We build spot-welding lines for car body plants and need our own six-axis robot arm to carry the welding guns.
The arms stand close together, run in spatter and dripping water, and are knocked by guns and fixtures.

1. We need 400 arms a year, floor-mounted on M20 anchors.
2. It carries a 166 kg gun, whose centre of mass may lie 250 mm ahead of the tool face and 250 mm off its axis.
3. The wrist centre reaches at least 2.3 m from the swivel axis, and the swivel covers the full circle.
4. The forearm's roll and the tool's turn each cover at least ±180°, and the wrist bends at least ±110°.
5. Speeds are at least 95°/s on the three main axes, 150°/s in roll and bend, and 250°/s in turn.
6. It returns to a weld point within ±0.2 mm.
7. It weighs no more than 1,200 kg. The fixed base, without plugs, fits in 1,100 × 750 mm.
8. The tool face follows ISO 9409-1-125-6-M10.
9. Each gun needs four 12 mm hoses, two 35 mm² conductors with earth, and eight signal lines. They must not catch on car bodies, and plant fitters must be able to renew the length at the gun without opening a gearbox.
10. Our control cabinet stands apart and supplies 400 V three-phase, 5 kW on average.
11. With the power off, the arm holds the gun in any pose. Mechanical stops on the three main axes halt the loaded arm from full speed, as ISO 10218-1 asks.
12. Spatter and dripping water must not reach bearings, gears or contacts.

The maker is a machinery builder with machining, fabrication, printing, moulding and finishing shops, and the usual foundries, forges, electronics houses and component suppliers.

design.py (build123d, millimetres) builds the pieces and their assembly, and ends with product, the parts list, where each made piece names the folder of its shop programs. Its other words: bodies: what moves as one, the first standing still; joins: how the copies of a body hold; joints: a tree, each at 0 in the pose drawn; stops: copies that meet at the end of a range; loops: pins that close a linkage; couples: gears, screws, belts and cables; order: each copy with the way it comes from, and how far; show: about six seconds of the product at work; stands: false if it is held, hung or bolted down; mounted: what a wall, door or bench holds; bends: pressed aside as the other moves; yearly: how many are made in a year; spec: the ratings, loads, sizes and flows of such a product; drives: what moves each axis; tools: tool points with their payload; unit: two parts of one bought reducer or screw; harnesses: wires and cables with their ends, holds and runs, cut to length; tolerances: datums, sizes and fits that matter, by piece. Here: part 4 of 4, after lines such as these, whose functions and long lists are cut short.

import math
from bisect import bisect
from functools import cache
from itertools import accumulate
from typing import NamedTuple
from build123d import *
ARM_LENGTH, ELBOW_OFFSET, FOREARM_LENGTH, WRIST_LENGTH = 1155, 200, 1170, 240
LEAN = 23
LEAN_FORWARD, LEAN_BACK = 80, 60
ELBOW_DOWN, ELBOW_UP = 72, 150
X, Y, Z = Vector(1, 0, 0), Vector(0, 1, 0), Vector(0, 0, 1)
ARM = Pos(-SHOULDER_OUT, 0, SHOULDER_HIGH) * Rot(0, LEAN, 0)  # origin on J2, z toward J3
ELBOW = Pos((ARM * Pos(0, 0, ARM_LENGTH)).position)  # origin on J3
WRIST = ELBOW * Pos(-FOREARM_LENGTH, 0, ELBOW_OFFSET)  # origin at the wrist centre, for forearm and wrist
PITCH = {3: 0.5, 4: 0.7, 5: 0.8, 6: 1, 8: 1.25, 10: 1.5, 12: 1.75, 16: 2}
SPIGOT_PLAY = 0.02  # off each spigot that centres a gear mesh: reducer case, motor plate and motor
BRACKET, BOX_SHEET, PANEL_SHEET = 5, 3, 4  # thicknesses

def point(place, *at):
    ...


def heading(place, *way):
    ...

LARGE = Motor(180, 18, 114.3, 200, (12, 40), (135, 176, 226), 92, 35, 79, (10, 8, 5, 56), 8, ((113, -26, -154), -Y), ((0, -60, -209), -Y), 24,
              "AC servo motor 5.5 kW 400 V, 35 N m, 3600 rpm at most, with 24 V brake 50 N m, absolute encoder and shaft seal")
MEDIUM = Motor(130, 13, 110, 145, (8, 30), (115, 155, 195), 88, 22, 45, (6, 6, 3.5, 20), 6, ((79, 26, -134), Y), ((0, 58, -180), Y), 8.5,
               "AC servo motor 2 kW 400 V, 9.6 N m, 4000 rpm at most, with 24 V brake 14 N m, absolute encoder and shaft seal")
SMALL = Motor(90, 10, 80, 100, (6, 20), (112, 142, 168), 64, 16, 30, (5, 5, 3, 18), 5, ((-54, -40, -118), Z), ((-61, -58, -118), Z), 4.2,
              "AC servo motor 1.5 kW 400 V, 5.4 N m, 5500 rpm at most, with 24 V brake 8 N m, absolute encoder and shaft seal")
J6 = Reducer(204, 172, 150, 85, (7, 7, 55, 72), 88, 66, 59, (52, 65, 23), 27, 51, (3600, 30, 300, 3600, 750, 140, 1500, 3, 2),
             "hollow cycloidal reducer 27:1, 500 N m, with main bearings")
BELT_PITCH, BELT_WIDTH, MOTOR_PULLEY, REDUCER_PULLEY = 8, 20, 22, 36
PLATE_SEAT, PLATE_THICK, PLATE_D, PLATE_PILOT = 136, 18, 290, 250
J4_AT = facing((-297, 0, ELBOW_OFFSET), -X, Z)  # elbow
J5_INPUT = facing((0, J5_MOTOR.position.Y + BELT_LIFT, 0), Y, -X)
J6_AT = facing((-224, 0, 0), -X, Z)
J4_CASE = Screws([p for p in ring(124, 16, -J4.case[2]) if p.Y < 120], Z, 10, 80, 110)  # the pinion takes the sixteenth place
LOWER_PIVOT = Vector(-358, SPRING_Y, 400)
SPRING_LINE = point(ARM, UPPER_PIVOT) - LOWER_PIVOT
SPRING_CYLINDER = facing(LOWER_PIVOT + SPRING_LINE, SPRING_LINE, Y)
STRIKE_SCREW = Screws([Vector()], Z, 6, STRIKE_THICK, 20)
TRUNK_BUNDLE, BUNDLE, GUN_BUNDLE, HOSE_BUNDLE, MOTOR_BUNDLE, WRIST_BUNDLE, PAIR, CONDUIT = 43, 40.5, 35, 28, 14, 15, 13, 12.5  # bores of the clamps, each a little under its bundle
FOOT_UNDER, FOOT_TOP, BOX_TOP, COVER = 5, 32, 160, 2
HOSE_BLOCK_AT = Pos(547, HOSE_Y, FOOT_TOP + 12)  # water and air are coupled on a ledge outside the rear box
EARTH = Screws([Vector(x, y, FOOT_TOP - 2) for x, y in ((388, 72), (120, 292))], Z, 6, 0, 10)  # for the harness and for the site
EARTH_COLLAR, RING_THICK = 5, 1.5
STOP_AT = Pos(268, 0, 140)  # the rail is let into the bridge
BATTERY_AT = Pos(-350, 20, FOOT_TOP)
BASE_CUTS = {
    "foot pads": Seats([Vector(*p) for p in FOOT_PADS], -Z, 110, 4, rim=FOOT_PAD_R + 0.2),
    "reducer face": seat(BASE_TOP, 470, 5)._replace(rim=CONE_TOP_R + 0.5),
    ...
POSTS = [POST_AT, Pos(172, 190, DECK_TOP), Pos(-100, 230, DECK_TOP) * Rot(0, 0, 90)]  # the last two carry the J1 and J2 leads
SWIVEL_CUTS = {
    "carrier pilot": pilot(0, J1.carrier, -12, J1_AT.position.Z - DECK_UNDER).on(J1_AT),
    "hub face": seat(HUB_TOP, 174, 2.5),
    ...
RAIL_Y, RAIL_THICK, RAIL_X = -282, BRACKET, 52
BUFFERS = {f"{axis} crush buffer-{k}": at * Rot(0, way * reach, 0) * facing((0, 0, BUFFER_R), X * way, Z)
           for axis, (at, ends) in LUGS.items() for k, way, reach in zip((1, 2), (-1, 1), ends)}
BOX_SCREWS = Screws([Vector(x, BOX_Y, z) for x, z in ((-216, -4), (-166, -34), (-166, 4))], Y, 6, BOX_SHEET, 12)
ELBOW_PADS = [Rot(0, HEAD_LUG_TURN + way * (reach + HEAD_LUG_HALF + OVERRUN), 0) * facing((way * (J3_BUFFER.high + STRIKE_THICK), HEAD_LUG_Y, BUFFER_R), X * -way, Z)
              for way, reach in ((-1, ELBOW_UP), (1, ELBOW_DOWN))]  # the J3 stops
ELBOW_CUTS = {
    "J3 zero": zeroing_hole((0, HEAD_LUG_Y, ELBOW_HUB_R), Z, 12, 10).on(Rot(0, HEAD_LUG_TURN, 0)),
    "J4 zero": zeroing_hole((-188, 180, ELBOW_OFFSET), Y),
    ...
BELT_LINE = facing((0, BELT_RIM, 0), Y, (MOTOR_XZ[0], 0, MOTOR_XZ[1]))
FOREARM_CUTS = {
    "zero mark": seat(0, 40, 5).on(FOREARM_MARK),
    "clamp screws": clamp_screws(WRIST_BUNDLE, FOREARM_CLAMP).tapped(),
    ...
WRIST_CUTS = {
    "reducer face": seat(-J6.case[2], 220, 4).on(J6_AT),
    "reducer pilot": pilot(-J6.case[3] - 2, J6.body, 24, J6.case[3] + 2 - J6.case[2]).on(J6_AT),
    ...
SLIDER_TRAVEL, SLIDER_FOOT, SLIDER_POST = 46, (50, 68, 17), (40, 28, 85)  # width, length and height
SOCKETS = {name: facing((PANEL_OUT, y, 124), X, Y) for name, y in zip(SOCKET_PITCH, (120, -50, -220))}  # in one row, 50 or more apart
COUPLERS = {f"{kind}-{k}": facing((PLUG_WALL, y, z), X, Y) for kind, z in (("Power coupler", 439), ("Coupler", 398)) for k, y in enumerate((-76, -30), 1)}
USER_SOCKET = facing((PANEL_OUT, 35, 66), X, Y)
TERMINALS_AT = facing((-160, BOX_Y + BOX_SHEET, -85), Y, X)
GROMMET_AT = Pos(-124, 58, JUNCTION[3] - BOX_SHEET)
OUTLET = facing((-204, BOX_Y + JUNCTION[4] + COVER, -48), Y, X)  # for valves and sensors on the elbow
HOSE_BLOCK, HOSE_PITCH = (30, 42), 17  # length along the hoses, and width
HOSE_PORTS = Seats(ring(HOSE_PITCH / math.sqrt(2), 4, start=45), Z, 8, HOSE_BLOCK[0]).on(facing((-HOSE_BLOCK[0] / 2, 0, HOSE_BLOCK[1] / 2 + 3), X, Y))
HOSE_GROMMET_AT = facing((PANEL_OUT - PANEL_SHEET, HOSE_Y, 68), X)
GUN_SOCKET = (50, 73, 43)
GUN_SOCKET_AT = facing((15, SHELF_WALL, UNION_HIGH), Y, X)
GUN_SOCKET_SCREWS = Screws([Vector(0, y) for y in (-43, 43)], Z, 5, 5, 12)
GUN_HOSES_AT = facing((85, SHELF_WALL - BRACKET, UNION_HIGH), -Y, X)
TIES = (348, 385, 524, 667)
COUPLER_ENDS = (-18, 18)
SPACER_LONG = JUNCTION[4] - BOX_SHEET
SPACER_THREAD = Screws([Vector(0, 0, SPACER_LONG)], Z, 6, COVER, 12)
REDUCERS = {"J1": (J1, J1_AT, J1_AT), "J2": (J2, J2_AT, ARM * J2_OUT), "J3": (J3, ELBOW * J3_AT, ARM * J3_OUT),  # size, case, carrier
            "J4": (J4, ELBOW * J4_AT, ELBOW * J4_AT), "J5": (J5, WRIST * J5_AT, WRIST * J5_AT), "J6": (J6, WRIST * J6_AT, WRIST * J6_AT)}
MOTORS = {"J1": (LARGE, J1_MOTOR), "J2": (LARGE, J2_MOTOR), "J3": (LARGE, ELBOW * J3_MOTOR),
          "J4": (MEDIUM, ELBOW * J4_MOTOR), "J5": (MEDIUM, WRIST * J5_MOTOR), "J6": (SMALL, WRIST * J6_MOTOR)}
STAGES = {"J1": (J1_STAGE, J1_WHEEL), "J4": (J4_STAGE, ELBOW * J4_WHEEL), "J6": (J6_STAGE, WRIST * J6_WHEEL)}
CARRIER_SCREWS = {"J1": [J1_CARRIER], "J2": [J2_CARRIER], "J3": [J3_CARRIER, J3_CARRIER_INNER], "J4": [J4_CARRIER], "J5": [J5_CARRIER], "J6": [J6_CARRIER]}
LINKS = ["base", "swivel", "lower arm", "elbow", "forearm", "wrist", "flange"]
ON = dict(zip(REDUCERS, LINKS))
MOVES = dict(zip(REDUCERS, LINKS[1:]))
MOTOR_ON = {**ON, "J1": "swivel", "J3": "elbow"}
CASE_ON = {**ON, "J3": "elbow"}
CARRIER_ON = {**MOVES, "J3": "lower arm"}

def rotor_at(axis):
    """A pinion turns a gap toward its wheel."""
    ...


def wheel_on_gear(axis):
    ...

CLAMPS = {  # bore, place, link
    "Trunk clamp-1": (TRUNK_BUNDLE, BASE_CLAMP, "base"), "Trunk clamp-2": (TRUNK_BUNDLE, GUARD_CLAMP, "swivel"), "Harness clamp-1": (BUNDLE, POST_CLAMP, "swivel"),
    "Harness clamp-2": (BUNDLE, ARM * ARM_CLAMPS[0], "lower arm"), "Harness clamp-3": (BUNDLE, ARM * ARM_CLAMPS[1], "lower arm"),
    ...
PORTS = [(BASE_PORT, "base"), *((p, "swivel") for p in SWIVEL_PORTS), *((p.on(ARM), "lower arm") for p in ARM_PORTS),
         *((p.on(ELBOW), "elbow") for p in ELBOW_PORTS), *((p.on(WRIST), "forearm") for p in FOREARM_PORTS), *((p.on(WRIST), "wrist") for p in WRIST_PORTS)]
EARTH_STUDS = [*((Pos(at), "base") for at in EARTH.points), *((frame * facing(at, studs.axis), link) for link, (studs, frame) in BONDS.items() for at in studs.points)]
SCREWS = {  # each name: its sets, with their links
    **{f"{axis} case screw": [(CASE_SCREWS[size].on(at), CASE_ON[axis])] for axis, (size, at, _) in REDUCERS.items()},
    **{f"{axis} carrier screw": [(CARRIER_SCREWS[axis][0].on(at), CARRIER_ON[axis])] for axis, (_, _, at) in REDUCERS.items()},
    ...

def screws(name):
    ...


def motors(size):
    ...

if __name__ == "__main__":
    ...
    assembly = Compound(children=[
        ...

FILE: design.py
        *screws("Trunk clamp screw"),  # Trunk clamp screw
        *screws("Harness clamp screw"),  # Harness clamp screw
        *screws("Wrist harness clamp screw"),  # Wrist harness clamp screw
        *screws("Cable clamp screw"),  # Cable clamp screw
        *screws("Conduit clamp screw"),  # Conduit clamp screw
        *screws("Gun line clamp screw"),  # Gun line clamp screw
        *screws("Motor lead clamp screw"),  # Motor lead clamp screw
    ])


# ---------------------------------------------------------------- pieces
CREAM, BLACK, GREY = "#e4e1d0 paint", "#1c1c1e paint", "#6d6d75 paint"
IRON, ALLOY, SHEET, PLATE_STEEL, TOUGH_STEEL = "ductile iron", "aluminium A356", "steel DC01", "mild steel S235", "alloy steel 42CrMo4"

MADE = {
    "Base": (IRON, CREAM), "Swivel": (IRON, CREAM), "Lower arm": (IRON, CREAM), "Stop dog": (TOUGH_STEEL, BLACK),
    "Elbow housing": (ALLOY, CREAM), "Forearm": (ALLOY, CREAM), "Wrist body": (ALLOY, CREAM),  # A356-T6, heat-treated by the foundry before machining
    "Tool flange": (TOUGH_STEEL, "nickel"), "Balancer pin": (TOUGH_STEEL, "blackened steel"),
    "Stop rail": (TOUGH_STEEL, "blackened steel"), "Stop slider": (TOUGH_STEEL, "blackened steel"),
    "Motor plate": ("aluminium 6061-T6", "aluminium"), "Cable tube": ("aluminium 6061-T6", "dark grey anodised aluminium"),
    "Cable sleeve": ("aluminium 6061-T6", GREY), "J4 liner": ("aluminium 6061-T6", "black anodised aluminium"), "J6 liner": ("aluminium 6061-T6", "black anodised aluminium"),
    **{f"{axis} {gear}": (TOUGH_STEEL, "steel") for axis in STAGES for gear in ("pinion", "centre gear")},
    "Battery box": (SHEET, CREAM), "Connector box": (SHEET, CREAM), "Connector panel": (PLATE_STEEL, CREAM), "Hatch": (SHEET, BLACK), "Guard plate": (SHEET, BLACK),
    "Junction box": (PLATE_STEEL, CREAM), "Junction lid": (SHEET, CREAM), "Belt cover": (SHEET, CREAM),
    "Cable post": (PLATE_STEEL, BLACK), "Cable rail": (PLATE_STEEL, BLACK), "Dress bracket": (PLATE_STEEL, BLACK),
    "Plug bracket": (PLATE_STEEL, BLACK), "Harness guard": (SHEET, BLACK), "Cable guide": (PLATE_STEEL, "#3a3a40 paint"), "Wrist bracket": (PLATE_STEEL, GREY),
    "Line shelf": (PLATE_STEEL, BLACK), "Encoder board": ("FR4", "green"),
    "Crush tube": (PLATE_STEEL, "blackened steel"), "Pin spacer": ("steel C45", "blackened steel"), "J5 input cover": ("aluminium 6061-T6", "aluminium"),
    "Guide liner": ("PA12", "black plastic"), "Guide cover": (SHEET, GREY), "Mouth ring": ("PA12", "black plastic"),
    "J2 crush buffer": (PLATE_STEEL, CREAM), "J3 crush buffer": (PLATE_STEEL, CREAM), "Strike plate": ("steel C45", CREAM),
}
SIZES = {LARGE: "Large", MEDIUM: "Medium", SMALL: "Small"}
# parts of the bought units: count, a motor's share of the mass for each, finish
MOTOR_PARTS = {"stator": (1, 0.58, BLACK), "rotor": (1, 0.26, "steel"), "bearing": (2, 0.015, "steel"), "brake": (1, 0.1, "steel"), "encoder": (1, 0.03, "#3a3a40 plastic"),
               "O-ring": (1, 0.00015, "black rubber"), "shaft seal": (1, 0.0003, "#4a3428 rubber")}
REDUCER_PARTS = {"reducer case": (1, CREAM), "output seal": (1, "#4a3428 rubber"), "main bearing": (2, "steel"), "reducer carrier": (1, "steel"),
                 "cycloid disc": (2, "steel"), "crankshaft": (3, "steel"), "reducer input": (1, "steel"), "case O-ring": (1, "black rubber"), "carrier O-ring": (1, "black rubber")}


def bought(name, finish, grams, material=None, threads=()):
    material = material or ("rubber FKM" if "rubber" in finish else "steel")
    return {"bought": name, "finish": finish, "material": material, "grams": round(grams), **({"threads": list(threads)} if threads else {})}


def stud(d, length):
    return {"male": True, "d": d, "pitch": PITCH[d], "from": [0, 0, 0], "to": [0, 0, -length]}


UNIT_THREADS = {
    **{f"{axis} reducer carrier": [t for s in sets if s.axis == Z for t in s.threads()] for axis, sets in CARRIER_SCREWS.items()},
    **{f"{axis} reducer input": stage.screws().on(wheel_on_gear(axis)).threads() for axis, (stage, _) in STAGES.items()},
    **{f"{size} motor rotor": motor.shaft_screw().threads() for motor, size in SIZES.items()},
    "J5 reducer input": MEDIUM.shaft_screw().threads(),
}
GAS_SPRING = "nitrogen gas spring balancer 28 kN, stroke 180, with spherical bearings"
PIECES = {
    **{name: {"folder": name.lower().replace(" ", "_"), "material": material, "finish": finish} for name, (material, finish) in MADE.items()},
    **{f"{size} motor {part}": bought(motor.label, finish, 1000 * motor.kilograms * share, threads=UNIT_THREADS.get(f"{size} motor {part}"))
       for motor, size in SIZES.items() for part, (_, share, finish) in MOTOR_PARTS.items()},
    **{f"{axis} {part}": bought(f"{axis} {size.label}", finish, grams, threads=UNIT_THREADS.get(f"{axis} {part}"))
       for axis, (size, _, _) in REDUCERS.items() for (part, (_, finish)), grams in zip(REDUCER_PARTS.items(), size.grams)},
    **{f"{size} key": bought("parallel key DIN 6885 A {0} x {1} x {3}".format(*motor.key), "steel", 0.0075 * motor.key[0] * motor.key[1] * motor.key[3]) for motor, size in SIZES.items()},
    **{f"{size} end washer": bought(f"shaft end washer for a {motor.shaft} shaft", "steel", motor.shaft**2 / 40) for motor, size in SIZES.items()},
    # grade 12.9; the thread lock also seals the threads that open into grease
    **{name: {"bought": f"ISO4762 M{s.d}x{s.length}" + ("" if name == "Board screw" else " with thread lock"),
              "finish": "zinc steel" if name in ("Guide cover screw", "Harness clamp screw") else "blackened steel"}
       for name, ((s, _), *_) in SCREWS.items()},
    "Motor pulley": bought(f"toothed pulley 8M, {MOTOR_PULLEY} teeth, bore 22 with keyway", "steel", 380),
    "Driven pulley": bought(f"toothed pulley 8M, {REDUCER_PULLEY} teeth, bore 22 with keyway", "aluminium", 360, "aluminium"),
    "Toothed belt": bought("toothed belt 1080-8M-20, 8 mm pitch", "black rubber", 120, "rubber"),
    "Belt idler": bought("flanged tension roller 80 x 20 on an eccentric hub", "aluminium", 420, "aluminium"),
    "J1 tube seal": bought("lip seal 120 x 140 x 12 FKM", "#4a3428 rubber", 80, "rubber FKM"),
    "J4 liner seal": bought("lip seal 70 x 85 x 8 FKM", "#4a3428 rubber", 25, "rubber FKM"),
    "J6 liner seal": bought("lip seal 64 x 80 x 8 FKM", "#4a3428 rubber", 25, "rubber FKM"),
    "J5 input seal": bought("lip seal 28 x 42 x 7 FKM", "#4a3428 rubber", 12, "rubber FKM"),
    "Cover O-ring": bought("O-ring 140 x 2 FKM", "black rubber", 3),
    "Motor plate O-ring": bought("O-ring 250 x 2 FKM", "black rubber", 5),
    "Tube O-ring": bought("O-ring 116 x 2 FKM", "black rubber", 2),
    "Liner O-ring": bought("O-ring 64 x 2 FKM", "black rubber", 1),
    "Balancer rod": bought(GAS_SPRING, "chrome", 5100),
    "Balancer eye": bought(GAS_SPRING, BLACK, 6000),
    "Balancer cylinder": bought(GAS_SPRING, GREY, 12200),
    "Balancer gaiter": bought(GAS_SPRING, "#d5d7dc fabric", 15, "fabric"),
    "Strike screw": {"bought": f"ISO10642 M{STRIKE_SCREW.d}x{STRIKE_SCREW.length} with thread lock", "finish": "zinc steel"},
    "Roll pin": bought("spring pin ISO 8752 8 x 90", "blackened steel", 20, "spring steel"),
    "Box seal": bought("self-adhesive EPDM foam strip, by the metre", "black rubber", 12, "foam"),
    "Clinch nut": {"bought": "CLINCH M5", "finish": "zinc steel"},
    "Grease plug": {"bought": "ISO4026 M10x10 with thread sealant", "finish": "zinc steel"},
    "Blanking plug": {"bought": "ISO4026 M8x8 with thread sealant", "finish": "zinc steel"},
    "Terminal stud": {"bought": "STUD M4x16", "finish": CREAM},
    "Terminal nut": {"bought": "ISO10511 M4", "finish": "zinc steel"},
    "Earth stud": bought("earthing stud M6 with toothed washers and nuts", "brass", 12, "brass", [stud(6, EARTH.length)]),
    "Trunk clamp": bought(f"hinged block clamp, bore {TRUNK_BUNDLE}", BLACK, 130, "aluminium"),
    "Harness clamp": bought(f"hinged block clamp, bore {BUNDLE}", "aluminium", 120, "aluminium"),
    "Gun line clamp": bought(f"hinged block clamp, bore {GUN_BUNDLE}", BLACK, 100, "aluminium"),
    "Motor lead clamp": bought(f"hinged block clamp, bore {MOTOR_BUNDLE}", "black plastic", 20, "PA6"),
    "Wrist harness clamp": bought(f"hinged block clamp, bore {WRIST_BUNDLE}", "black plastic", 15, "PA6"),
    "Cable clamp": bought(f"hinged block clamp, bore {PAIR}", "black plastic", 12, "PA6"),
    "Conduit clamp": bought(f"hinged block clamp, bore {CONDUIT}", "black plastic", 12, "PA6"),
    "Motor socket": bought("modular heavy-duty panel socket size 24B with one lever, 20 pins of 40 A for J1 to J3, 17 of 10 A and earth, 500 V", "grey paint", 420, "aluminium"),
    "Signal socket": bought("heavy-duty EMC panel socket size 6B with one lever, 24 pins and earth, 250 V 10 A", "grey paint", 190, "aluminium"),
    "Weld socket": bought("heavy-duty panel socket size 24B with one lever, 2 pins and earth, 1000 V 200 A", "grey paint", 520, "aluminium"),
    "Gun socket": bought("modular heavy-duty surface socket size 10B, 2 pins of 100 A, 9 of 10 A and earth, 830 V", BLACK, 380, "aluminium"),
    "Power coupler": bought("M23 bulkhead power coupler, 5 pins and earth, 630 V", "black plastic", 80, "zinc"),
    "Coupler": bought("M23 bulkhead signal coupler, 17 pins, 160 V", "black plastic", 70, "zinc"),
    "Hose block": bought("foot-mounted block with four push-in unions for 12 mm hose", BLACK, 130, "aluminium"),
    "Hose grommet": bought("sealing grommet for four 12 mm hoses, in a 36 hole", "black rubber", 8, "rubber"),
    "Battery": bought("encoder backup pack 3.6 V, lithium primary cells with fuse, in a holder with a socket", "black plastic", 130, "PP"),
    "Terminal strip": bought("terminal strip, 8 ways, 24 V", "grey plastic", 35, "PA6"),
    "Grommet": bought("grommet 14 x 20", "black rubber", 2, "rubber"),
    "Spacer": bought(f"hexagon spacer M6 x {SPACER_LONG}, male and female", "zinc steel", 72, threads=[stud(6, BOX_SCREWS.length), *SPACER_THREAD.threads()]),
    "Zero mark": bought("self-adhesive zero mark plate 16 x 34", "dark grey paint", 2, "aluminium"),
}


# ---------------------------------------------------------------- copies, bodies and order
def copies(name, *numbers):
    return [f"{name}-{k}" for k in numbers]


def screw_set(name, k=0):
    counts = [len(s.points) for s, _ in SCREWS[name]]
    return copies(name, *range(sum(counts[:k]) + 1, sum(counts[:k + 1]) + 1))


def of_motor(axis, piece, count=1):
    motor = MOTORS[axis][0]
    k = motors(motor).index(axis)
    return copies(f"{SIZES[motor]} {piece}", *range(k * count + 1, (k + 1) * count + 1))


def motor_parts(axis, parts=MOTOR_PARTS):
    return [copy for part in parts for copy in of_motor(axis, f"motor {part}", MOTOR_PARTS[part][0])]


def reducer_parts(axis, parts=REDUCER_PARTS):
    return [copy for part in parts for copy in copies(f"{axis} {part}", *range(1, REDUCER_PARTS[part][0] + 1))]


def plugs(link):
    return [f"Grease plug-{k}" for k, (_, on) in enumerate(PORTS, 1) if on == link]


# what a motor turns, and what that drives, where a stage lies before the reducer
DRIVERS = {**{axis: (f"{axis} pinion-1", f"{axis} centre gear-1") for axis in STAGES}, "J5": ("Motor pulley-1", "Driven pulley-1")}
INPUT = {axis: f"{axis} input" if axis in DRIVERS else f"{axis} rotor" for axis in REDUCERS}


def bodies():
    found = {
        "base": ["Base-1", "Tube O-ring-1"],
        "swivel": ["Swivel-1", "Stop dog-1", "Cable sleeve-1", "J1 tube seal-1", "Balancer pin-1", "Pin spacer-1", "Motor plate-1", "Motor plate O-ring-1", "Guard plate-1", *copies("Cable post", 1, 2, 3)],
        "lower arm": ["Lower arm-1", "Balancer pin-2", "Pin spacer-2", "Cable rail-1", *BUFFERS],
        "elbow": ["Elbow housing-1", "J4 liner seal-1", "Dress bracket-1", "Plug bracket-1", "Junction box-1", "Junction lid-1", "Terminal strip-1",
                  "Grommet-1", "Zero mark-1", "Line shelf-1", "Gun socket-1", "Hose block-2", "Coupler-4", *copies("Spacer", 1, 2, 3), *COUPLERS, *copies("Terminal stud", 1, 2), *copies("Terminal nut", 1, 2),
                  *copies("Strike plate", 1, 2), *copies("Strike screw", 1, 2)],
        "forearm": ["Forearm-1", "J4 liner-1", "Belt cover-1", "Cable guide-1", "Harness guard-1", "Zero mark-2", *copies("Blanking plug", 1, 2, 3, 4),
                    "J5 input cover-1", "J5 input seal-1", "Cover O-ring-1", "Guide liner-1", "Guide cover-1",
                    "Toothed belt-1", "Belt idler-1"],
        "wrist": ["Wrist body-1", "Wrist bracket-1", "J6 liner seal-1", *copies("Blanking plug", 5, 6, 7)],
        "flange": ["Tool flange-1", "J6 liner-1", "Mouth ring-1", "Liner O-ring-1"],
        "stop slider": ["Stop slider-1"],
        "balancer cylinder": ["Balancer cylinder-1", "Balancer gaiter-1"],
        "balancer rod": ["Balancer rod-1", "Balancer eye-1"],
        "J5 input": ["Medium key-3", "Medium end washer-3"],
    }
    members = [(link, plugs(link)) for link in LINKS] + [(link, [name]) for name, (_, _, link) in CLAMPS.items()]
    members += [(link, [f"Earth stud-{k}"]) for k, (_, link) in enumerate(EARTH_STUDS, 1)]
    members += [(link, screw_set(name, k)) for name, sets in SCREWS.items() for k, (_, link) in enumerate(sets)]
    for axis in REDUCERS:
        members += [(CASE_ON[axis], reducer_parts(axis, ("reducer case", "output seal", "main bearing", "case O-ring"))),
                    (CARRIER_ON[axis], reducer_parts(axis, ("reducer carrier", "cycloid disc", "crankshaft", "carrier O-ring"))),
                    (INPUT[axis], [f"{axis} reducer input-1"]),
                    (MOTOR_ON[axis], motor_parts(axis, ("stator", "bearing", "brake", "encoder", "O-ring", "shaft seal"))),
                    (f"{axis} rotor", motor_parts(axis, ["rotor"]) + of_motor(axis, "key"))]
    for axis, (driver, driven) in DRIVERS.items():
        members += [(f"{axis} rotor", [driver, *of_motor(axis, "end washer")]), (INPUT[axis], [driven])]
    for link, names in members:
        found.setdefault(link, []).extend(names)
    return found


def put(names, way, travel):
    return {"put": [names] if isinstance(names, str) else names, "from": way, "travel": travel}


def tighten(name, k=0, way=0):
    s = SCREWS[name][k][0]
    return put(screw_set(name, k), s.axis, way or s.length + 5)


def group(name, first, *rest):
    return {"group": name, "steps": [{"put": [first] if isinstance(first, str) else first}, *rest]}


def fit_clamp(name, way=0):
    kind, k = name.split("-")
    return [put(name, heading(CLAMPS[name][1], Z), way or 30), tighten(f"{kind} screw", int(k) - 1, way)]


def fit_plugs(link):
    return [put(f"Grease plug-{k}", port.axis, 15) for k, (port, on) in enumerate(PORTS, 1) if on == link]


def fit_studs(link):
    return [put(f"Earth stud-{k}", heading(at, Z), 20) for k, (at, on) in enumerate(EARTH_STUDS, 1) if on == link]


def fit_motor(axis):
    at = rotor_at(axis)
    out = heading(at, Z)
    dressing = [put(DRIVERS[axis][0], out, 90), put(of_motor(axis, "end washer"), out, 10)] if axis in DRIVERS else [put(f"{axis} reducer input-1", out, 90)]
    return [group(f"{axis} motor", motor_parts(axis), put(of_motor(axis, "key"), heading(at, X), 15), *dressing, tighten(f"{axis} shaft screw")),
            put(f"@{axis} motor", -out, 260), tighten(f"{axis} motor screw")]


BARE_REDUCER = [part for part in REDUCER_PARTS if part != "reducer input"]  # its input gear comes in on the motor
SWING = 24  # the uncharged balancer is slid up the arm's mouth and swung into its fork
ORDER = [
    {"put": ["Base-1"]}, *fit_plugs("base"),
    put("Tube O-ring-1", Z, 80), put("Cable tube-1", Z, 80), tighten("Tube screw"),
    put(reducer_parts("J1"), Z, 230), tighten("J1 case screw"),
    put("J1 centre gear-1", Z, 70), tighten("J1 wheel screw"),
    group("stop rail", "Stop rail-1", put(copies("Crush tube", 1, 2), Z, 50), put(copies("Roll pin", 1, 2), X, 100)),
    put("Stop slider-1", Z, 60), put("@stop rail", Z, 120), tighten("Stop rail screw"),
    group("swivel", "Swivel-1", put("Stop dog-1", -Z, 20), tighten("Dog screw"), *fit_plugs("swivel"), *fit_studs("swivel")),
    put("@swivel", Z, 180), tighten("J1 carrier screw"),
    put("J1 tube seal-1", Z, 30), put("Cable sleeve-1", Z, 30), tighten("Sleeve screw"),
    *fit_clamp("Trunk clamp-2"), put("Guard plate-1", -X, 20), tighten("Cover screw", 1),
    put(copies("Cable post", 1, 2, 3), Z, 20), *(tighten("Post screw", k) for k in range(len(POSTS))),
    *fit_motor("J1"),
    put(reducer_parts("J2", BARE_REDUCER), -Y, 320), tighten("J2 case screw"),
    put("Lower arm-1", -Y, 320), tighten("J2 carrier screw"), *fit_plugs("lower arm"), *fit_studs("lower arm"),
    *(step for k, (name, at) in enumerate(BUFFERS.items()) for step in (put(name, heading(ARM * at, Z), 20), tighten("Buffer screw", k, 60))),
    group("J2 motor plate", "Motor plate-1", put("Motor plate O-ring-1", -Y, 10)), put("@J2 motor plate", Y, 120), tighten("Motor plate screw"), *fit_motor("J2"),
    put("Pin spacer-1", -Y, 110), put("Pin spacer-2", Y, 140),
    {**put(["Balancer cylinder-1", "Balancer gaiter-1", "Balancer rod-1", "Balancer eye-1"], heading(Rot(0, SWING, 0), -SPRING_LINE.normalized()), 520),
     "turn": {"at": SPRING_CYLINDER.position, "axis": Y, "angle": SWING}},
    put("Balancer pin-2", Y, 160), tighten("Pin screw", 1), put("Balancer pin-1", -Y, 130), tighten("Pin screw"),
    group("elbow", "Elbow housing-1", put("J4 liner seal-1", -X, 90), *fit_plugs("elbow"), *fit_studs("elbow"), put("Zero mark-1", -Y, 10),
          *(put(f"Strike {part}-{k}", heading(at, Z), 25) for k, at in enumerate(ELBOW_PADS, 1) for part in ("plate", "screw")),
          put(reducer_parts("J3", BARE_REDUCER), -Y, 90), tighten("J3 case screw"), *fit_motor("J3")),
    put("@elbow", Y, 80), tighten("J3 carrier screw"), tighten("J3 inner carrier screw"),
    group("J6 reducer", reducer_parts("J6"), put("J6 centre gear-1", X, 20), tighten("J6 wheel screw")),
    group("flange", "Tool flange-1", put("Liner O-ring-1", X, 20), put("J6 liner-1", X, 20), put("Mouth ring-1", X, 20)),
    group("wrist bracket", "Wrist bracket-1", *fit_clamp("Cable clamp-2")),
    group("wrist", "Wrist body-1", put("J6 liner seal-1", -X, 90), *fit_plugs("wrist"), *fit_studs("wrist"), put(copies("Blanking plug", 5, 6, 7), X, 15),
          put("@J6 reducer", -X, 80), tighten("J6 case screw"),
          put("@flange", -X, 160), tighten("J6 carrier screw"), *fit_motor("J6"), put("@wrist bracket", -Y, 50), tighten("Bracket screw", 3)),
    group("J5 input cover", "J5 input cover-1", put("J5 input seal-1", -Y, 20), put("Cover O-ring-1", -Y, 10)),
    group("cable guide", "Cable guide-1", *fit_clamp("Cable clamp-1"), put("Guide liner-1", -X, 20), tighten("Cover screw", 6)),
    group("forearm", "Forearm-1", put("J4 liner-1", X, 60), put("Zero mark-2", -Y, 10), put(copies("Blanking plug", 1, 2, 3, 4), Y, 50),
          put(reducer_parts("J4"), X, 190), tighten("J4 carrier screw"), put("J4 centre gear-1", X, 70), tighten("J4 wheel screw"),
          put(reducer_parts("J5"), -Y, 80), tighten("J5 case screw"), put("@wrist", -Y, 80), tighten("J5 carrier screw"),
          put("@J5 input cover", Y, 80), tighten("Input cover screw"), *fit_plugs("forearm"), *fit_studs("forearm"), put("Medium key-3", heading(J5_INPUT, X), 15),
          put("Driven pulley-1", Y, 70), put("Medium end washer-3", Y, 20), tighten("J5 shaft screw", 1),
          *fit_clamp("Wrist harness clamp-2"), {"put": ["Harness guard-1"], "path": [X * -170, Y * -180]}, tighten("Bracket screw", 4),
          *fit_motor("J5"), put("Toothed belt-1", Y, 70), {"put": ["Belt idler-1"], "path": [heading(BELT_LINE, 0, -10, 0), Y * 70]}, tighten("Idler screw"),
          put("Belt cover-1", Y, 20), tighten("Cover screw", 2),
          put("@cable guide", -Y, 120), tighten("Bracket screw", 2), put("Guide cover-1", -Y, 20), tighten("Guide cover screw")),
    put("@forearm", -X, 100),
    *({"put": [name], "path": [X * -(J4_CASE.length + 5), heading(J4_AT, at.X, at.Y, 0)]} for name, at in zip(screw_set("J4 case screw"), J4_CASE.points)),
    group("line shelf", "Line shelf-1", *fit_clamp("Gun line clamp-1"), *fit_clamp("Motor lead clamp-1"),
          put("Gun socket-1", Y, 20), tighten("Cover screw", 4), put("Hose block-2", -Y, 20), tighten("Cover screw", 5)),
    put("@line shelf", Y, 20), tighten("Post screw", 5), tighten("Post screw", 4), *fit_motor("J4"),
    put("Cable rail-1", -Y, 20), tighten("Bracket screw"),
    put("Dress bracket-1", -Y, 60), tighten("Post screw", 3), put("Plug bracket-1", Z, 20), tighten("Bracket screw", 1),
    put(list(COUPLERS), X, 30), *(tighten("Coupler screw", k) for k in range(len(COUPLERS))),
    group("junction box", "Junction box-1", put(copies("Terminal stud", 1, 2), -Y, 20), put("Grommet-1", Z, 10)), put("@junction box", Y, 150),
    put(copies("Spacer", 1, 2, 3), Y, 130), put("Terminal strip-1", Y, 120), put(copies("Terminal nut", 1, 2), Y, 120), *fit_studs("base"),
    put("Encoder board-1", Z, 20), tighten("Board screw"), put("Battery-1", Z, 20), tighten("Cover screw"),
    group("connector panel", "Connector panel-1", put("Hose grommet-1", X, 10)), put("@connector panel", Z, 20), tighten("Box screw", 2),
    put(list(SOCKETS), X, 20), *(tighten("Socket screw", k) for k in range(len(SOCKETS))), put("Coupler-3", X, 30), tighten("Coupler screw", len(COUPLERS)),
    put("Hose block-1", Z, 20), tighten("Cover screw", 3), put("Box seal-1", Z, 140),
    group("junction lid", "Junction lid-1", put("Coupler-4", Y, 30), tighten("Coupler screw", len(COUPLERS) + 1)),
    *fit_clamp("Trunk clamp-1", 150), *(step for k in (1, 2, 3, 4) for step in fit_clamp(f"Harness clamp-{k}")), *fit_clamp("Conduit clamp-1"), *fit_clamp("Wrist harness clamp-1"),
    put("Battery box-1", -X, 200), tighten("Box screw"),
    group("connector box", "Connector box-1", put(copies("Clinch nut", 1, 2, 3, 4), -Z, 140)), put("@connector box", Z, 140), tighten("Box screw", 1),
    put("Hatch-1", Z, 20), tighten("Hatch screw"), put("@junction lid", Y, 100), tighten("Box screw", 3),
]

# ---------------------------------------------------------------- wiring
# The cabinet, with amplifiers, brake supply and stop circuit, stands apart: the wiring ends at the base's rear panel.
# 400 V, three phases and earth, an amplifier for each motor: at rated torque 21 A for J1 to J3, 6 A for J4 and J5, 4.6 A for J6, and 2.3 times that
# for a second; motor socket, leads 1 to 4 of each motor. They are loose fine-stranded single leads, which bear over 900 degrees of twist a metre.
# 24 V, 1 A for each brake, from the brake supply; leads 5 and 6. The stop circuit cuts both rails, and the brakes fall in.
# 5 V, 0.1 A and a serial pair for each encoder; signal socket, encoder board, screened twisted pairs. 3.6 V from the battery keeps their turn counts.
# Each screen's drain has a pin of its own, and the board bonds them to the base through its screws.
# 24 V, 0.5 A on sixteen screened lines from the user socket: eight to the junction box and its outlet, and eight to the gun.
# 600 V, 200 A for 7% of the time, which heats as 53 A, from the weld timer to the gun's transformer; weld socket, two conductors and earth.
# Earth: 16 mm2 from the weld socket to a stud on every link that the weld lines pass, and to the gun; the motor socket's earth to the base, and a lead
# to each motor. A stud on the foot takes the site's conductor.
# Four hoses carry the gun's cooling water and air from the block behind the base to the one on the elbow.
# From the elbow the gun's lines are a harness of their own, in a loose aramid sleeve through J4 and J6, and are renewed alone.
# They are threaded with bare ends, and go on to the gun, which clamps them; they are drawn as far as the tool flange
MOTOR_LEADS = {LARGE: (6, 21, "M40 6"), MEDIUM: (1, 6, "M17 6"), SMALL: (0.75, 4.6, "M12 power 6")}  # mm2, amps, plug
USER_COLOURS = ("white", "brown", "green", "yellow", "grey", "pink", "blue", "red")
TRUNK = [*((f"{axis}_SD{sign}", colour, 0.02) for axis in MOTORS for sign, colour in (("+", "green"), ("-", "yellow"))),
         *[("VIN", "red", 0.3)] * 2, *[("GND", "black", 0.3)] * 2, ("SHIELD", "clear", 0)]
SILVER = "white sleeve"  # aluminised glass cloth against weld spatter


def cable(kind, d, cores, start, first, end, last=0):
    """first, last: how many pins come before this cable's at each end."""
    return {"kind": kind, "d": d, "from": start, "to": end, "cores": [[net, str(first + k), str(last + k), colour, load] for k, (net, colour, load) in enumerate(cores, 1)]}


def motor_leads(axis, start, first, end):
    size, amps, _ = MOTOR_LEADS[MOTORS[axis][0]]
    leads = [(f"{axis} U", size, "brown", amps), (f"{axis} V", size, "black", amps), (f"{axis} W", size, "grey", amps), ("PE", size, "green-yellow", 0),
             (f"{axis} BK+", 0.75, "red", 1), (f"{axis} BK-", 0.75, "blue", 1)]
    return [[net, f"{start}.{first + k}", f"{end}.{k}", f"{mm2} mm2 PTFE flex 600 V {colour}", load] for k, (net, mm2, colour, load) in enumerate(leads, 1)]


def weld_leads(start, first, end, last):
    return [[f"WELD {phase}", f"{start}.{first + k}", f"{end}.{last + k}", "35 mm2 torsion flex 600 V black", 53] for k, phase in enumerate("UV", 1)]


def bond(start, end):
    return ["PE", start, end, "16 mm2 torsion flex green-yellow"]


def hoses(start, end):
    return [{"kind": "black PU hose 12x8", "d": 12, "from": start, "to": end} for _ in range(4)]


def encoder_nets(axis):
    return ["+5V", "GND", f"{axis}_SD+", f"{axis}_SD-", "VBACKUP", "GND", "SHIELD"]


def encoder_cable(axis, *ends):
    cores = zip(encoder_nets(axis), ("red", "black", "green", "yellow", "pink", "grey", "clear"), (0.1, 0.1, 0.02, 0.02, 0.001, 0.001, 0))
    return cable("7x0.14 screened torsion robot cable, three twisted pairs and drain", 5.6, cores, *ends)


def user_cable(group, *ends):
    return cable("8x0.25 screened torsion robot cable", 6.8, [(f"{group}{k}", colour, 0.5) for k, colour in enumerate(USER_COLOURS, 1)], *ends)


def motor_ends(*axes):
    ends = {}
    for axis in axes:
        motor, at = MOTORS[axis]
        for name, part, by, (mouth, way) in (("power", "stator", MOTOR_LEADS[motor][2], motor.power), ("encoder", "stator" if motor is SMALL else "encoder", "M12 8", motor.encoder)):
            ends[f"{axis} {name}"] = {"on": motor_parts(axis, [part])[0], "by": by, "at": point(at, mouth), "out": heading(at, way), "keyed": f"labelled {axis}"}
    return ends


def coupler_end(k, rear):
    name, at = list(COUPLERS.items())[k - 1]
    return {"on": name, "by": "M23 6" if "Power" in name else "M23 17", "at": point(ELBOW * at, 0, 0, COUPLER_ENDS[rear]), "out": X if rear else -X, "keyed": f"insert turned to position {k}"}


def panel_end(copy, by, amps):
    at = point(SOCKETS[copy], 0, 0, -PANEL_SHEET) if copy in SOCKETS else point(USER_SOCKET, 0, 0, COUPLER_ENDS[0])
    return {"on": "Connector panel-1", "drawn": copy, "by": by, "at": at, "out": -X, "amps": amps, "fitted_in_place": True, "keyed": "coding pins"}


def hose_end(k, place, way):
    """The four unions on one side of a hose block; way is 1 for the side toward +x."""
    ports = [point(place, at + X * (HOSE_BLOCK[0] if way > 0 else 0)) for at in HOSE_PORTS.points]
    return {"on": f"Hose block-{k}", "by": "fitting", "at": sum(ports, Vector()) / 4, "out": X * way, "pins": {str(n): at for n, at in enumerate(ports, 1)}}


def gun_socket_face(way):
    return point(ELBOW * GUN_SOCKET_AT, way * GUN_SOCKET[0] / 2, 0, GUN_SOCKET_SCREWS.grip + GUN_SOCKET[2] / 2)


def earth_end(k, out):
    """Each wire has a ring of its own on the stud."""
    at = EARTH_STUDS[k - 1][0]
    return {"on": f"Earth stud-{k}", "by": "ring M6", "at": point(at, 0, 0, EARTH_COLLAR), "out": Vector(out).normalized(), "row": heading(at, Z), "pitch": RING_THICK}


def sleeved(*via):
    return {"via": list(via), "cover": "sleeve"}


def clamped(name):
    return {"by": name, "at": CLAMPS[name][1].position, "along": heading(CLAMPS[name][1], X)}


def breakout(place, at, along):
    return {"at": point(place, at), "along": heading(place, along).normalized()}


def led(place, *points):
    return [point(place, at) for at in points]


def tied(to, *where):
    return {"tie": to, **breakout(*where)}


WORLD = Location()
LAID = "Wrist harness clamp screw-1"
TIE_Y = RAIL_Y - RAIL_THICK - BUNDLE / 2 - 2
HARNESSES = [
    {"name": "Main", "after": LAID,
     "ends": {"power": panel_end("Motor socket-1", "heavy-duty 38", 40), "weld": panel_end("Weld socket-1", "heavy-duty 3", 200), "user": panel_end("Coupler-3", "M23 17", 8),
              **{f"{axis} board": {"board": "Encoder board-1", "ref": axis, "keyed": "numbered sleeves and stepped lengths"} for axis in MOTORS},
              **motor_ends("J1", "J2", "J3", "J4"), **{f"coupler {k}": coupler_end(k, True) for k in (1, 2, 3, 4)},
              "base earth": earth_end(1, (1, -0.6, 0)), "swivel earth": earth_end(3, (0.5, 1, 0)), "arm earth": earth_end(4, heading(ARM, 0, 0, -1)), "elbow earth": earth_end(5, (0, -0.3, 1)),
              "hoses": hose_end(1, HOSE_BLOCK_AT, -1), "unions": hose_end(2, ELBOW * GUN_HOSES_AT, -1),
              "gun socket": {"on": "Line shelf-1", "drawn": "Gun socket-1", "by": "heavy-duty 12", "at": gun_socket_face(-1), "out": -X, "amps": 100, "fitted_in_place": True}},
     "holds": {**{f"clamp {k}": clamped(name) for k, name in enumerate(list(CLAMPS)[:6], 1)},
               "grommet": {"by": "Hose grommet-1", **breakout(HOSE_GROMMET_AT, (0, 0, PANEL_SHEET / 2), Z)},
               **{f"tie {k}": tied("Cable rail-1", ARM, (RAIL_X, TIE_Y, s), Z) for k, s in enumerate(TIES, 1)},
               "bridge": tied("Dress bracket-1", ELBOW, (-56, -205, 297), (0, 1, 0.2)), "gun bridge": tied("Dress bracket-1", ELBOW, (-95, -185, 308), (0, 1, 0.2)),
               "swivel": tied("Cable post-2", POSTS[1], (48, 0, 125), Y), "shoulder": tied("Cable post-3", POSTS[2], (45, 0, 160), Z),
               "motors": clamped("Motor lead clamp-1"), "board": breakout(WORLD, (392, -120, 110), Y), "elbow": breakout(ELBOW, (50, -58, 337), X),
               "gun lines": breakout(ELBOW, (-86, -56, 340), (0.3, 1, -0.05))},
     "runs": [{"via": ["power", 205, "clamp 1"], "cover": "ties"}, ["base earth", 130, "clamp 1"], ["user", 120, "clamp 1"], ["weld", 160, "clamp 1"], ["hoses", 69, "grommet", 175, "clamp 1"],
              *([f"{axis} board", 86 + 14 * k, "board"] for k, axis in enumerate(MOTORS)), ["board", 170, (395, -45, 90), "clamp 1"],
              # unsleeved, so that each line twists on its own: J1's half turn spreads over 650 on the axis and the bow above it
              ["clamp 1", 1345, (120, 0, 62), (25, 0, 100), (0, 0, 180), (-10, 15, 500), (-20, 35, 740), (65, 42, 840), (149, 40, 750), "clamp 2"],
              sleeved("clamp 2", 290, (165, 62, 505), (210, 115, 440), "swivel"), sleeved("swivel", 230, (215, 290, 380), "swivel earth"),
              sleeved("swivel", 500, (236, 335, 410), (186, 432, 485), (132, 365, 560), "J1 power"), ["swivel", 395, (200, 300, 465), (90, 340, 560), "J1 encoder"],
              sleeved("swivel", 515, (175, 310, 395), (20, 315, 365), (-80, 290, 400), "shoulder"),
              sleeved("shoulder", 325, (-90, 270, 640), "J2 power"), ["shoulder", 225, (-125, 300, 580), "J2 encoder"],
              {"via": ["clamp 2", 535, (160, 55, 500), (240, 35, 425), (275, -100, 420), "clamp 3", 890, (110, -335, 425), (-50, -365, 455), (-165, -340, 590),
                       "clamp 4", 77, "tie 1", 37, "tie 2", 139, "tie 3", 143, "tie 4", 160, "clamp 5",
                       625, *led(ELBOW, (-95, -365, -205), (-110, -435, -120), (-110, -445, -30), (-95, -385, 75)), "clamp 6"], "cover": SILVER},
              {"via": ["tie 2", 98, "arm earth"], "cover": SILVER},
              sleeved("clamp 6", 228, *led(ELBOW, (-92, -300, 288)), "gun bridge", 139, "gun lines"),
              ["gun lines", 185, "unions"], sleeved("gun lines", 165, "gun socket"), sleeved("gun bridge", 180, *led(ELBOW, (-118, -90, 330)), "elbow earth"),
              sleeved("clamp 6", 181, *led(ELBOW, (-55, -295, 264)), "bridge", 220, *led(ELBOW, (-40, -105, 337)), "elbow"),
              *(sleeved("elbow", length, *led(ELBOW, (145, at.position.Y, 375)), f"coupler {k}") for k, (at, length) in enumerate(zip(COUPLERS.values(), (214, 212, 180, 190)), 1)),
              sleeved("elbow", 305, *led(ELBOW, (160, -62, 300), (205, -50, 225)), "motors"), sleeved("motors", 195, *led(ELBOW, (205, 85, 148)), "J3 power"), ["motors", 320, "J3 encoder"],
              sleeved("motors", 415, *led(ELBOW, (180, 150, 190), (80, 235, 255)), "J4 power"), ["motors", 375, *led(ELBOW, (140, 240, 180)), "J4 encoder"]],
     "wires": [["PE", "power.38", "base earth.3", "6 mm2 green-yellow"], *weld_leads("weld", 0, "gun socket", 8),
               bond("weld.3", "base earth.1"), bond("base earth.2", "swivel earth.1"), bond("swivel earth.2", "arm earth.1"), bond("arm earth.2", "elbow earth.1"),
               bond("elbow earth.2", "gun socket.11"),
               *(lead for k, (axis, end) in enumerate(zip(MOTORS, ("J1 power", "J2 power", "J3 power", "J4 power", "coupler 1", "coupler 2")))
                 for lead in motor_leads(axis, "power", 6 * k, end))],
     "cables": [*(encoder_cable(axis, f"{axis} board", 0, f"{axis} encoder") for axis in ("J1", "J2", "J3", "J4")),
                encoder_cable("J5", "J5 board", 0, "coupler 3"), encoder_cable("J6", "J6 board", 0, "coupler 3", 7),
                user_cable("IO", "user", 0, "coupler 4"), user_cable("GUN", "user", 8, "gun socket"), *hoses("hoses", "unions")]},
    {"name": "Wrist", "after": LAID,
     "ends": {**{f"coupler {k}": coupler_end(k, False) for k in (1, 2, 3)}, **motor_ends("J5", "J6"),
              "elbow earth": earth_end(6, Z), "forearm earth": earth_end(7, X), "wrist earth": earth_end(8, (0, 1, -0.3))},
     "holds": {"roof": clamped("Wrist harness clamp-1"), "forearm": clamped("Wrist harness clamp-2"), "guide": clamped("Cable clamp-1"), "wrist": clamped("Cable clamp-2"),
               "plugs": breakout(ELBOW, (-158, -60, 425), (-1, 0.1, -0.1))},
     "runs": [*(sleeved(f"coupler {k}", length, "plugs") for k, length in enumerate((98, 105, 105), 1)),
              sleeved("plugs", 235, *led(ELBOW, (-225, -10, 398)), "roof"), sleeved("roof", 150, "elbow earth"),
              # the sleeve lies loose, so that each lead twists on its own through J4
              sleeved("roof", 935, *led(ELBOW, (-30, 28, 310), (-75, 20, 222), (-300, 14, 210)), *led(WRIST, (700, 70, 15), (600, 85, 20)), "forearm"),
              {**sleeved("forearm", 218, *led(WRIST, (400, 65, 36), (352, -15, 48), (331, -34, 24)), "J5 power"), "dressed": True}, ["forearm", 240, *led(WRIST, (395, 30, 40), (405, -45, 50)), "J5 encoder"],
              sleeved("forearm", 85, "forearm earth"),
              {"via": ["forearm", 245, *led(WRIST, (370, 20, 0)), "guide", 465, *led(WRIST, (225, -35, -25), (160, -30, -125), (95, -22, -70), (50, -28, 20)), "wrist"], "cover": "braid"},
              sleeved("wrist", 156, *led(WRIST, (-78, -64, 20)), "J6 power"), ["wrist", 150, *led(WRIST, (-72, -66, 32)), "J6 encoder"], sleeved("wrist", 74, "wrist earth")],
     "wires": [*motor_leads("J5", "coupler 1", 0, "J5 power"), *motor_leads("J6", "coupler 2", 0, "J6 power"),
               bond("elbow earth.1", "forearm earth.1"), bond("forearm earth.2", "wrist earth.1")],
     "cables": [encoder_cable("J5", "coupler 3", 0, "J5 encoder"), encoder_cable("J6", "coupler 3", 7, "J6 encoder")]},
    {"name": "Gun", "after": LAID,
     "ends": {"socket": {"on": "Gun socket-1", "by": "heavy-duty 12", "at": gun_socket_face(1), "out": X, "row": Z, "amps": 100}, "unions": hose_end(2, ELBOW * GUN_HOSES_AT, 1),
              "gun": {"by": "open", "body": "flange", "at": point(WRIST * J6_AT, 0, 0, -30), "out": X, "row": Y, "pitch": 2, "fitted_in_place": True}},
     "holds": {"J4 axis": clamped("Gun line clamp-1"), "sleeve": breakout(ELBOW, (170, 8, 268), (-0.1, -0.3, -1))},
     "runs": [sleeved("socket", 126, "sleeve"), ["unions", 103, "sleeve"],
              sleeved("sleeve", 109, "J4 axis", 1483, *led(ELBOW, (-150, -8, 198), (-330, -8, 198)),
                      *led(WRIST, (620, -10, -20), (420, 0, 5), (264, 12, 0), (0, 8, 0), (-100, 0, 0)), "gun")],
     "wires": [*weld_leads("socket", 8, "gun", 8), bond("socket.11", "gun.11")],
     "cables": [user_cable("GUN", "socket", 0, "gun"), *hoses("unions", "gun")]},

    {"name": "Tool lines", "after": LAID,
     "ends": {"coupler": coupler_end(4, False),
              "strip": {"on": "Terminal strip-1", "by": "ferrule", "at": point(ELBOW * TERMINALS_AT, 0, -5, 18), "out": Y, "row": X, "pitch": 7}},
     "holds": {"side": clamped("Conduit clamp-1"), "box": breakout(ELBOW * GROMMET_AT, (0, 0, -14), -Z)},
     "runs": [{"via": ["coupler", 465, *led(ELBOW, (-145, -5, 408), (-200, 105, 408), (-188, 198, 340)), "side", 332, *led(ELBOW, (-155, 172, 112), (-126, 62, 55)), "box"], "cover": "conduit 9"},
              ["box", 130, "strip"]],
     "cables": [user_cable("IO", "coupler", 0, "strip")]},
    {"name": "Outlet", "after": LAID,
     "ends": {"strip": {"on": "Terminal strip-1", "by": "ferrule", "at": point(ELBOW * TERMINALS_AT, 0, 5, 18), "out": Y, "row": X, "pitch": 7},
              "outlet": {"on": "Junction lid-1", "drawn": "Coupler-4", "by": "M23 17", "at": point(ELBOW * OUTLET, 0, 0, COUPLER_ENDS[0]), "out": -Y}},
     "runs": [["strip", 160, *led(ELBOW, (-205, 35, -110)), "outlet"]],
     "wires": [[f"IO{k}", f"strip.{k}", f"outlet.{k}", f"0.25 mm2 {colour}", 0.5] for k, colour in enumerate(USER_COLOURS, 1)]},
    {"name": "Signal", "after": LAID,
     "ends": {"board": {"board": "Encoder board-1", "ref": "J7"}, "socket": panel_end("Signal socket-1", "heavy-duty 25", 10)},
     "runs": [["board", 130, "socket"]],
     "cables": [cable("17x0.25 screened cable, eight twisted pairs and drain", 9, TRUNK, "board", 0, "socket")]},
    {"name": "Battery", "after": LAID,
     "ends": {"board": {"board": "Encoder board-1", "ref": "J8"}, "pack": {"on": "Battery-1", "by": "JST XH 2", "at": point(BATTERY_AT, 30, 0, 16), "out": X, "row": Y}},
     "holds": {f"mount {k}": {"by": "glue", "on": "Base-1", **breakout(WORLD, at, X)} for k, at in enumerate(((0, -150, 120), (260, -85, FOOT_TOP + 2)), 1)},
     "runs": [{"via": ["pack", 400, (-230, 20, 62), (-150, -50, 90), "mount 1", 295, "mount 2", 340, (365, -90, 38), (432, -150, 75), (430, -230, 80), "board"], "cover": "sleeve"}],
     "wires": [["VBAT", "pack.1", "board.1", "AWG24 red", 0.001], ["GND", "pack.2", "board.2", "AWG24 black", 0.001]]},
]

# ---------------------------------------------------------------- joints and drives
# J1, J2 and J3 have stops of crushable steel just past their ranges; the controller alone limits J4 to J6.
# The amplifiers hold J1, J2 and J3 to 100 degrees a second, for which their stops are meant.
# The controller also keeps the sum of J4 and J6, which is what twists the gun's lines, within 240 degrees each way: 162 a metre. No pose is lost, as J6 then goes round the other way.
AXES = {  # direction, range from the pose as drawn, rated and peak N m, degrees a second
    "J1": (Z, [-180, 180], 4400, 9000, 100),
    "J2": (Y, [-LEAN_FORWARD - LEAN, LEAN_BACK - LEAN], 5400, 12250, 100),
    "J3": (Y, [LEAN - ELBOW_DOWN, LEAN + ELBOW_UP], 5400, 12250, 100),
    "J4": (-X, [-210, 210], 1000, 2450, 175),
    "J5": (Y, [-130, 130], 1000, 2450, 171),
    "J6": (-X, [-210, 210], 495, 1225, 280),
}


def hinge(name, on, moves, at, axis, **more):
    return {"name": name, "type": "hinge", "on": on, "moves": moves, "at": at.position, "axis": axis, **more}


def bored(cuts, face, *pilots):
    """A casting's pilots: each is H7, and lies true to the first of them and to the face that it is sunk in."""
    middles = [cuts[name].points[0] + cuts[name].axis * (cuts[name].lead_in / 2 or 10) for name in pilots]
    across, radius = Plane((0, 0, 0), z_dir=cuts[face].axis).x_dir, cuts[pilots[0]].d / 2
    return {"general": "ISO 2768-mK", "datums": [cuts[face].points[0] + across * (radius + 2), middles[0] + across * radius],
            "features": [{"at": at, "d": cuts[name].d, "size": "H7", "position": 0.04} for name, at in zip(pilots, middles)]}


TOLERANCES = {
    "Base": bored(BASE_CUTS, "reducer face", "reducer pilot"),
    "Swivel": bored(SWIVEL_CUTS, "case seat", "case pilot", "motor plate pilot"),
    "Elbow housing": bored(ELBOW_CUTS, "case seat", "case pilot", "J3 motor pilot"),
    "Forearm": bored(FOREARM_CUTS, "reducer face", "reducer pilot", "reducer bore"),
    "Wrist body": bored(WRIST_CUTS, "reducer face", "reducer pilot"),
    "Motor plate": {"features": [{"at": (0, 0, PLATE_THICK + 2), "d": d, "size": size, "position": 0.02} for d, size in ((PLATE_PILOT - SPIGOT_PLAY, "h7"), (LARGE.pilot, "H7"))]},
    "Tool flange": {"features": [{"at": (0, 0, z), "d": d, "size": "H7", "position": 0.04} for z, d in ((-2, J6.carrier), (12, 80))]},
}

product = {
    "name": "Six-axis hollow-arm industrial robot arm, 166 kg",
    "yearly": 400,
    "pieces": PIECES,
    "bodies": bodies(),
    "joins": [["J4 liner-1", "Forearm-1", "press"], ["J1 tube seal-1", "Swivel-1", "press"], ["J4 liner seal-1", "Elbow housing-1", "press"],
              ["J6 liner seal-1", "Wrist body-1", "press"], ["Zero mark-1", "Elbow housing-1", "glue"], ["Zero mark-2", "Forearm-1", "glue"],
              *([name, "Junction box-1", "press"] for name in copies("Terminal stud", 1, 2)),
              ["J6 liner-1", "Tool flange-1", "press"], ["J5 input seal-1", "J5 input cover-1", "press"], ["Box seal-1", "Base-1", "glue"], ["Mouth ring-1", "J6 liner-1", "glue"],
              *([f"Roll pin-{k}", name, "press"] for k in (1, 2) for name in ("Stop rail-1", f"Crush tube-{k}")),
              *([name, "Connector box-1", "press"] for name in copies("Clinch nut", 1, 2, 3, 4))],
    "joints": [
        *(hinge(axis, ON[axis], MOVES[axis], REDUCERS[axis][1], way, range=span) for axis, (way, span, *_) in AXES.items()),
        *(hinge(f"{axis} rotor", MOTOR_ON[axis], f"{axis} rotor", at, AXES[axis][0]) for axis, (_, at) in MOTORS.items()),
        *(hinge(INPUT[axis], MOTOR_ON[axis], INPUT[axis], REDUCERS[axis][1], AXES[axis][0]) for axis in DRIVERS),
        hinge("balancer swing", "lower arm", "balancer cylinder", SPRING_CYLINDER, Y),
        {"name": "balancer stroke", "type": "slide", "on": "balancer cylinder", "moves": "balancer rod", "at": LOWER_PIVOT + SPRING_LINE / 2,
         "axis": SPRING_LINE.normalized(), "range": [-12, 166]},
        {"name": "stop slide", "type": "slide", "on": "base", "moves": "stop slider", "at": STOP_AT.position, "axis": Y, "range": [-SLIDER_TRAVEL, SLIDER_TRAVEL]},
    ],
    "bends": [["Balancer gaiter-1", "Balancer eye-1"]],
    "loops": [{"between": ["balancer rod", "swivel"], "at": LOWER_PIVOT, "axis": Y}],
    "stops": [{"joint": "stop slide", "at": end, "between": ["Stop slider-1", f"Crush tube-{k}"]} for k, end in enumerate((-SLIDER_TRAVEL, SLIDER_TRAVEL), 1)],
    "couples": [
        *({"follows": INPUT[axis], "drive": axis, "ratio": size.ratio, "between": [f"{axis} reducer input-1", f"{axis} reducer carrier-1"], "unit": True}
          for axis, (size, _, _) in REDUCERS.items()),
        *({"follows": f"{axis} rotor", "drive": INPUT[axis], "ratio": -stage.wheel / stage.pinion, "between": DRIVERS[axis]} for axis, (stage, _) in STAGES.items()),
        {"follows": "J5 rotor", "drive": "J5 input", "between": DRIVERS["J5"], "belt": "Toothed belt-1"},
    ],
    "drives": [{"joint": axis, "by": motor_parts(axis, ("stator", "rotor")), "rated": rated, "peak": peak, "speed": speed, "brake": True}
               for axis, (_, _, rated, peak, speed) in AXES.items()],
    "tools": [{"on": "Tool flange-1", "at": point(WRIST, -WRIST_LENGTH, 0, 0), "payload_kg": 166}],
    "tolerances": TOLERANCES,
    "harnesses": HARNESSES,
    "order": ORDER,
    "show": [
        {"move": {"J1": 50, "J2": -50, "J3": 38, "J4": 0, "J5": -70, "J6": 90}, "seconds": 1.4},
        {"move": {"J1": 25, "J2": -72, "J3": 58, "J4": 35, "J5": -80, "J6": 30}, "seconds": 1},
        {"move": {"J1": -10, "J2": -62, "J3": 45, "J4": 90, "J5": -55, "J6": -60}, "seconds": 1},
        {"move": {"J1": -50, "J2": -30, "J3": 55, "J4": -45, "J5": 50, "J6": -150}, "seconds": 1.4},
        {"move": dict.fromkeys(AXES, 0), "seconds": 1.4},
    ],
    "stands": False,
    "mounted": ["Base-1"],
    "spec": {"grams": 1060000, "volts": 400, "watts": 5000, "mates": [["Tool flange-1", "PCD 125"]]},
}
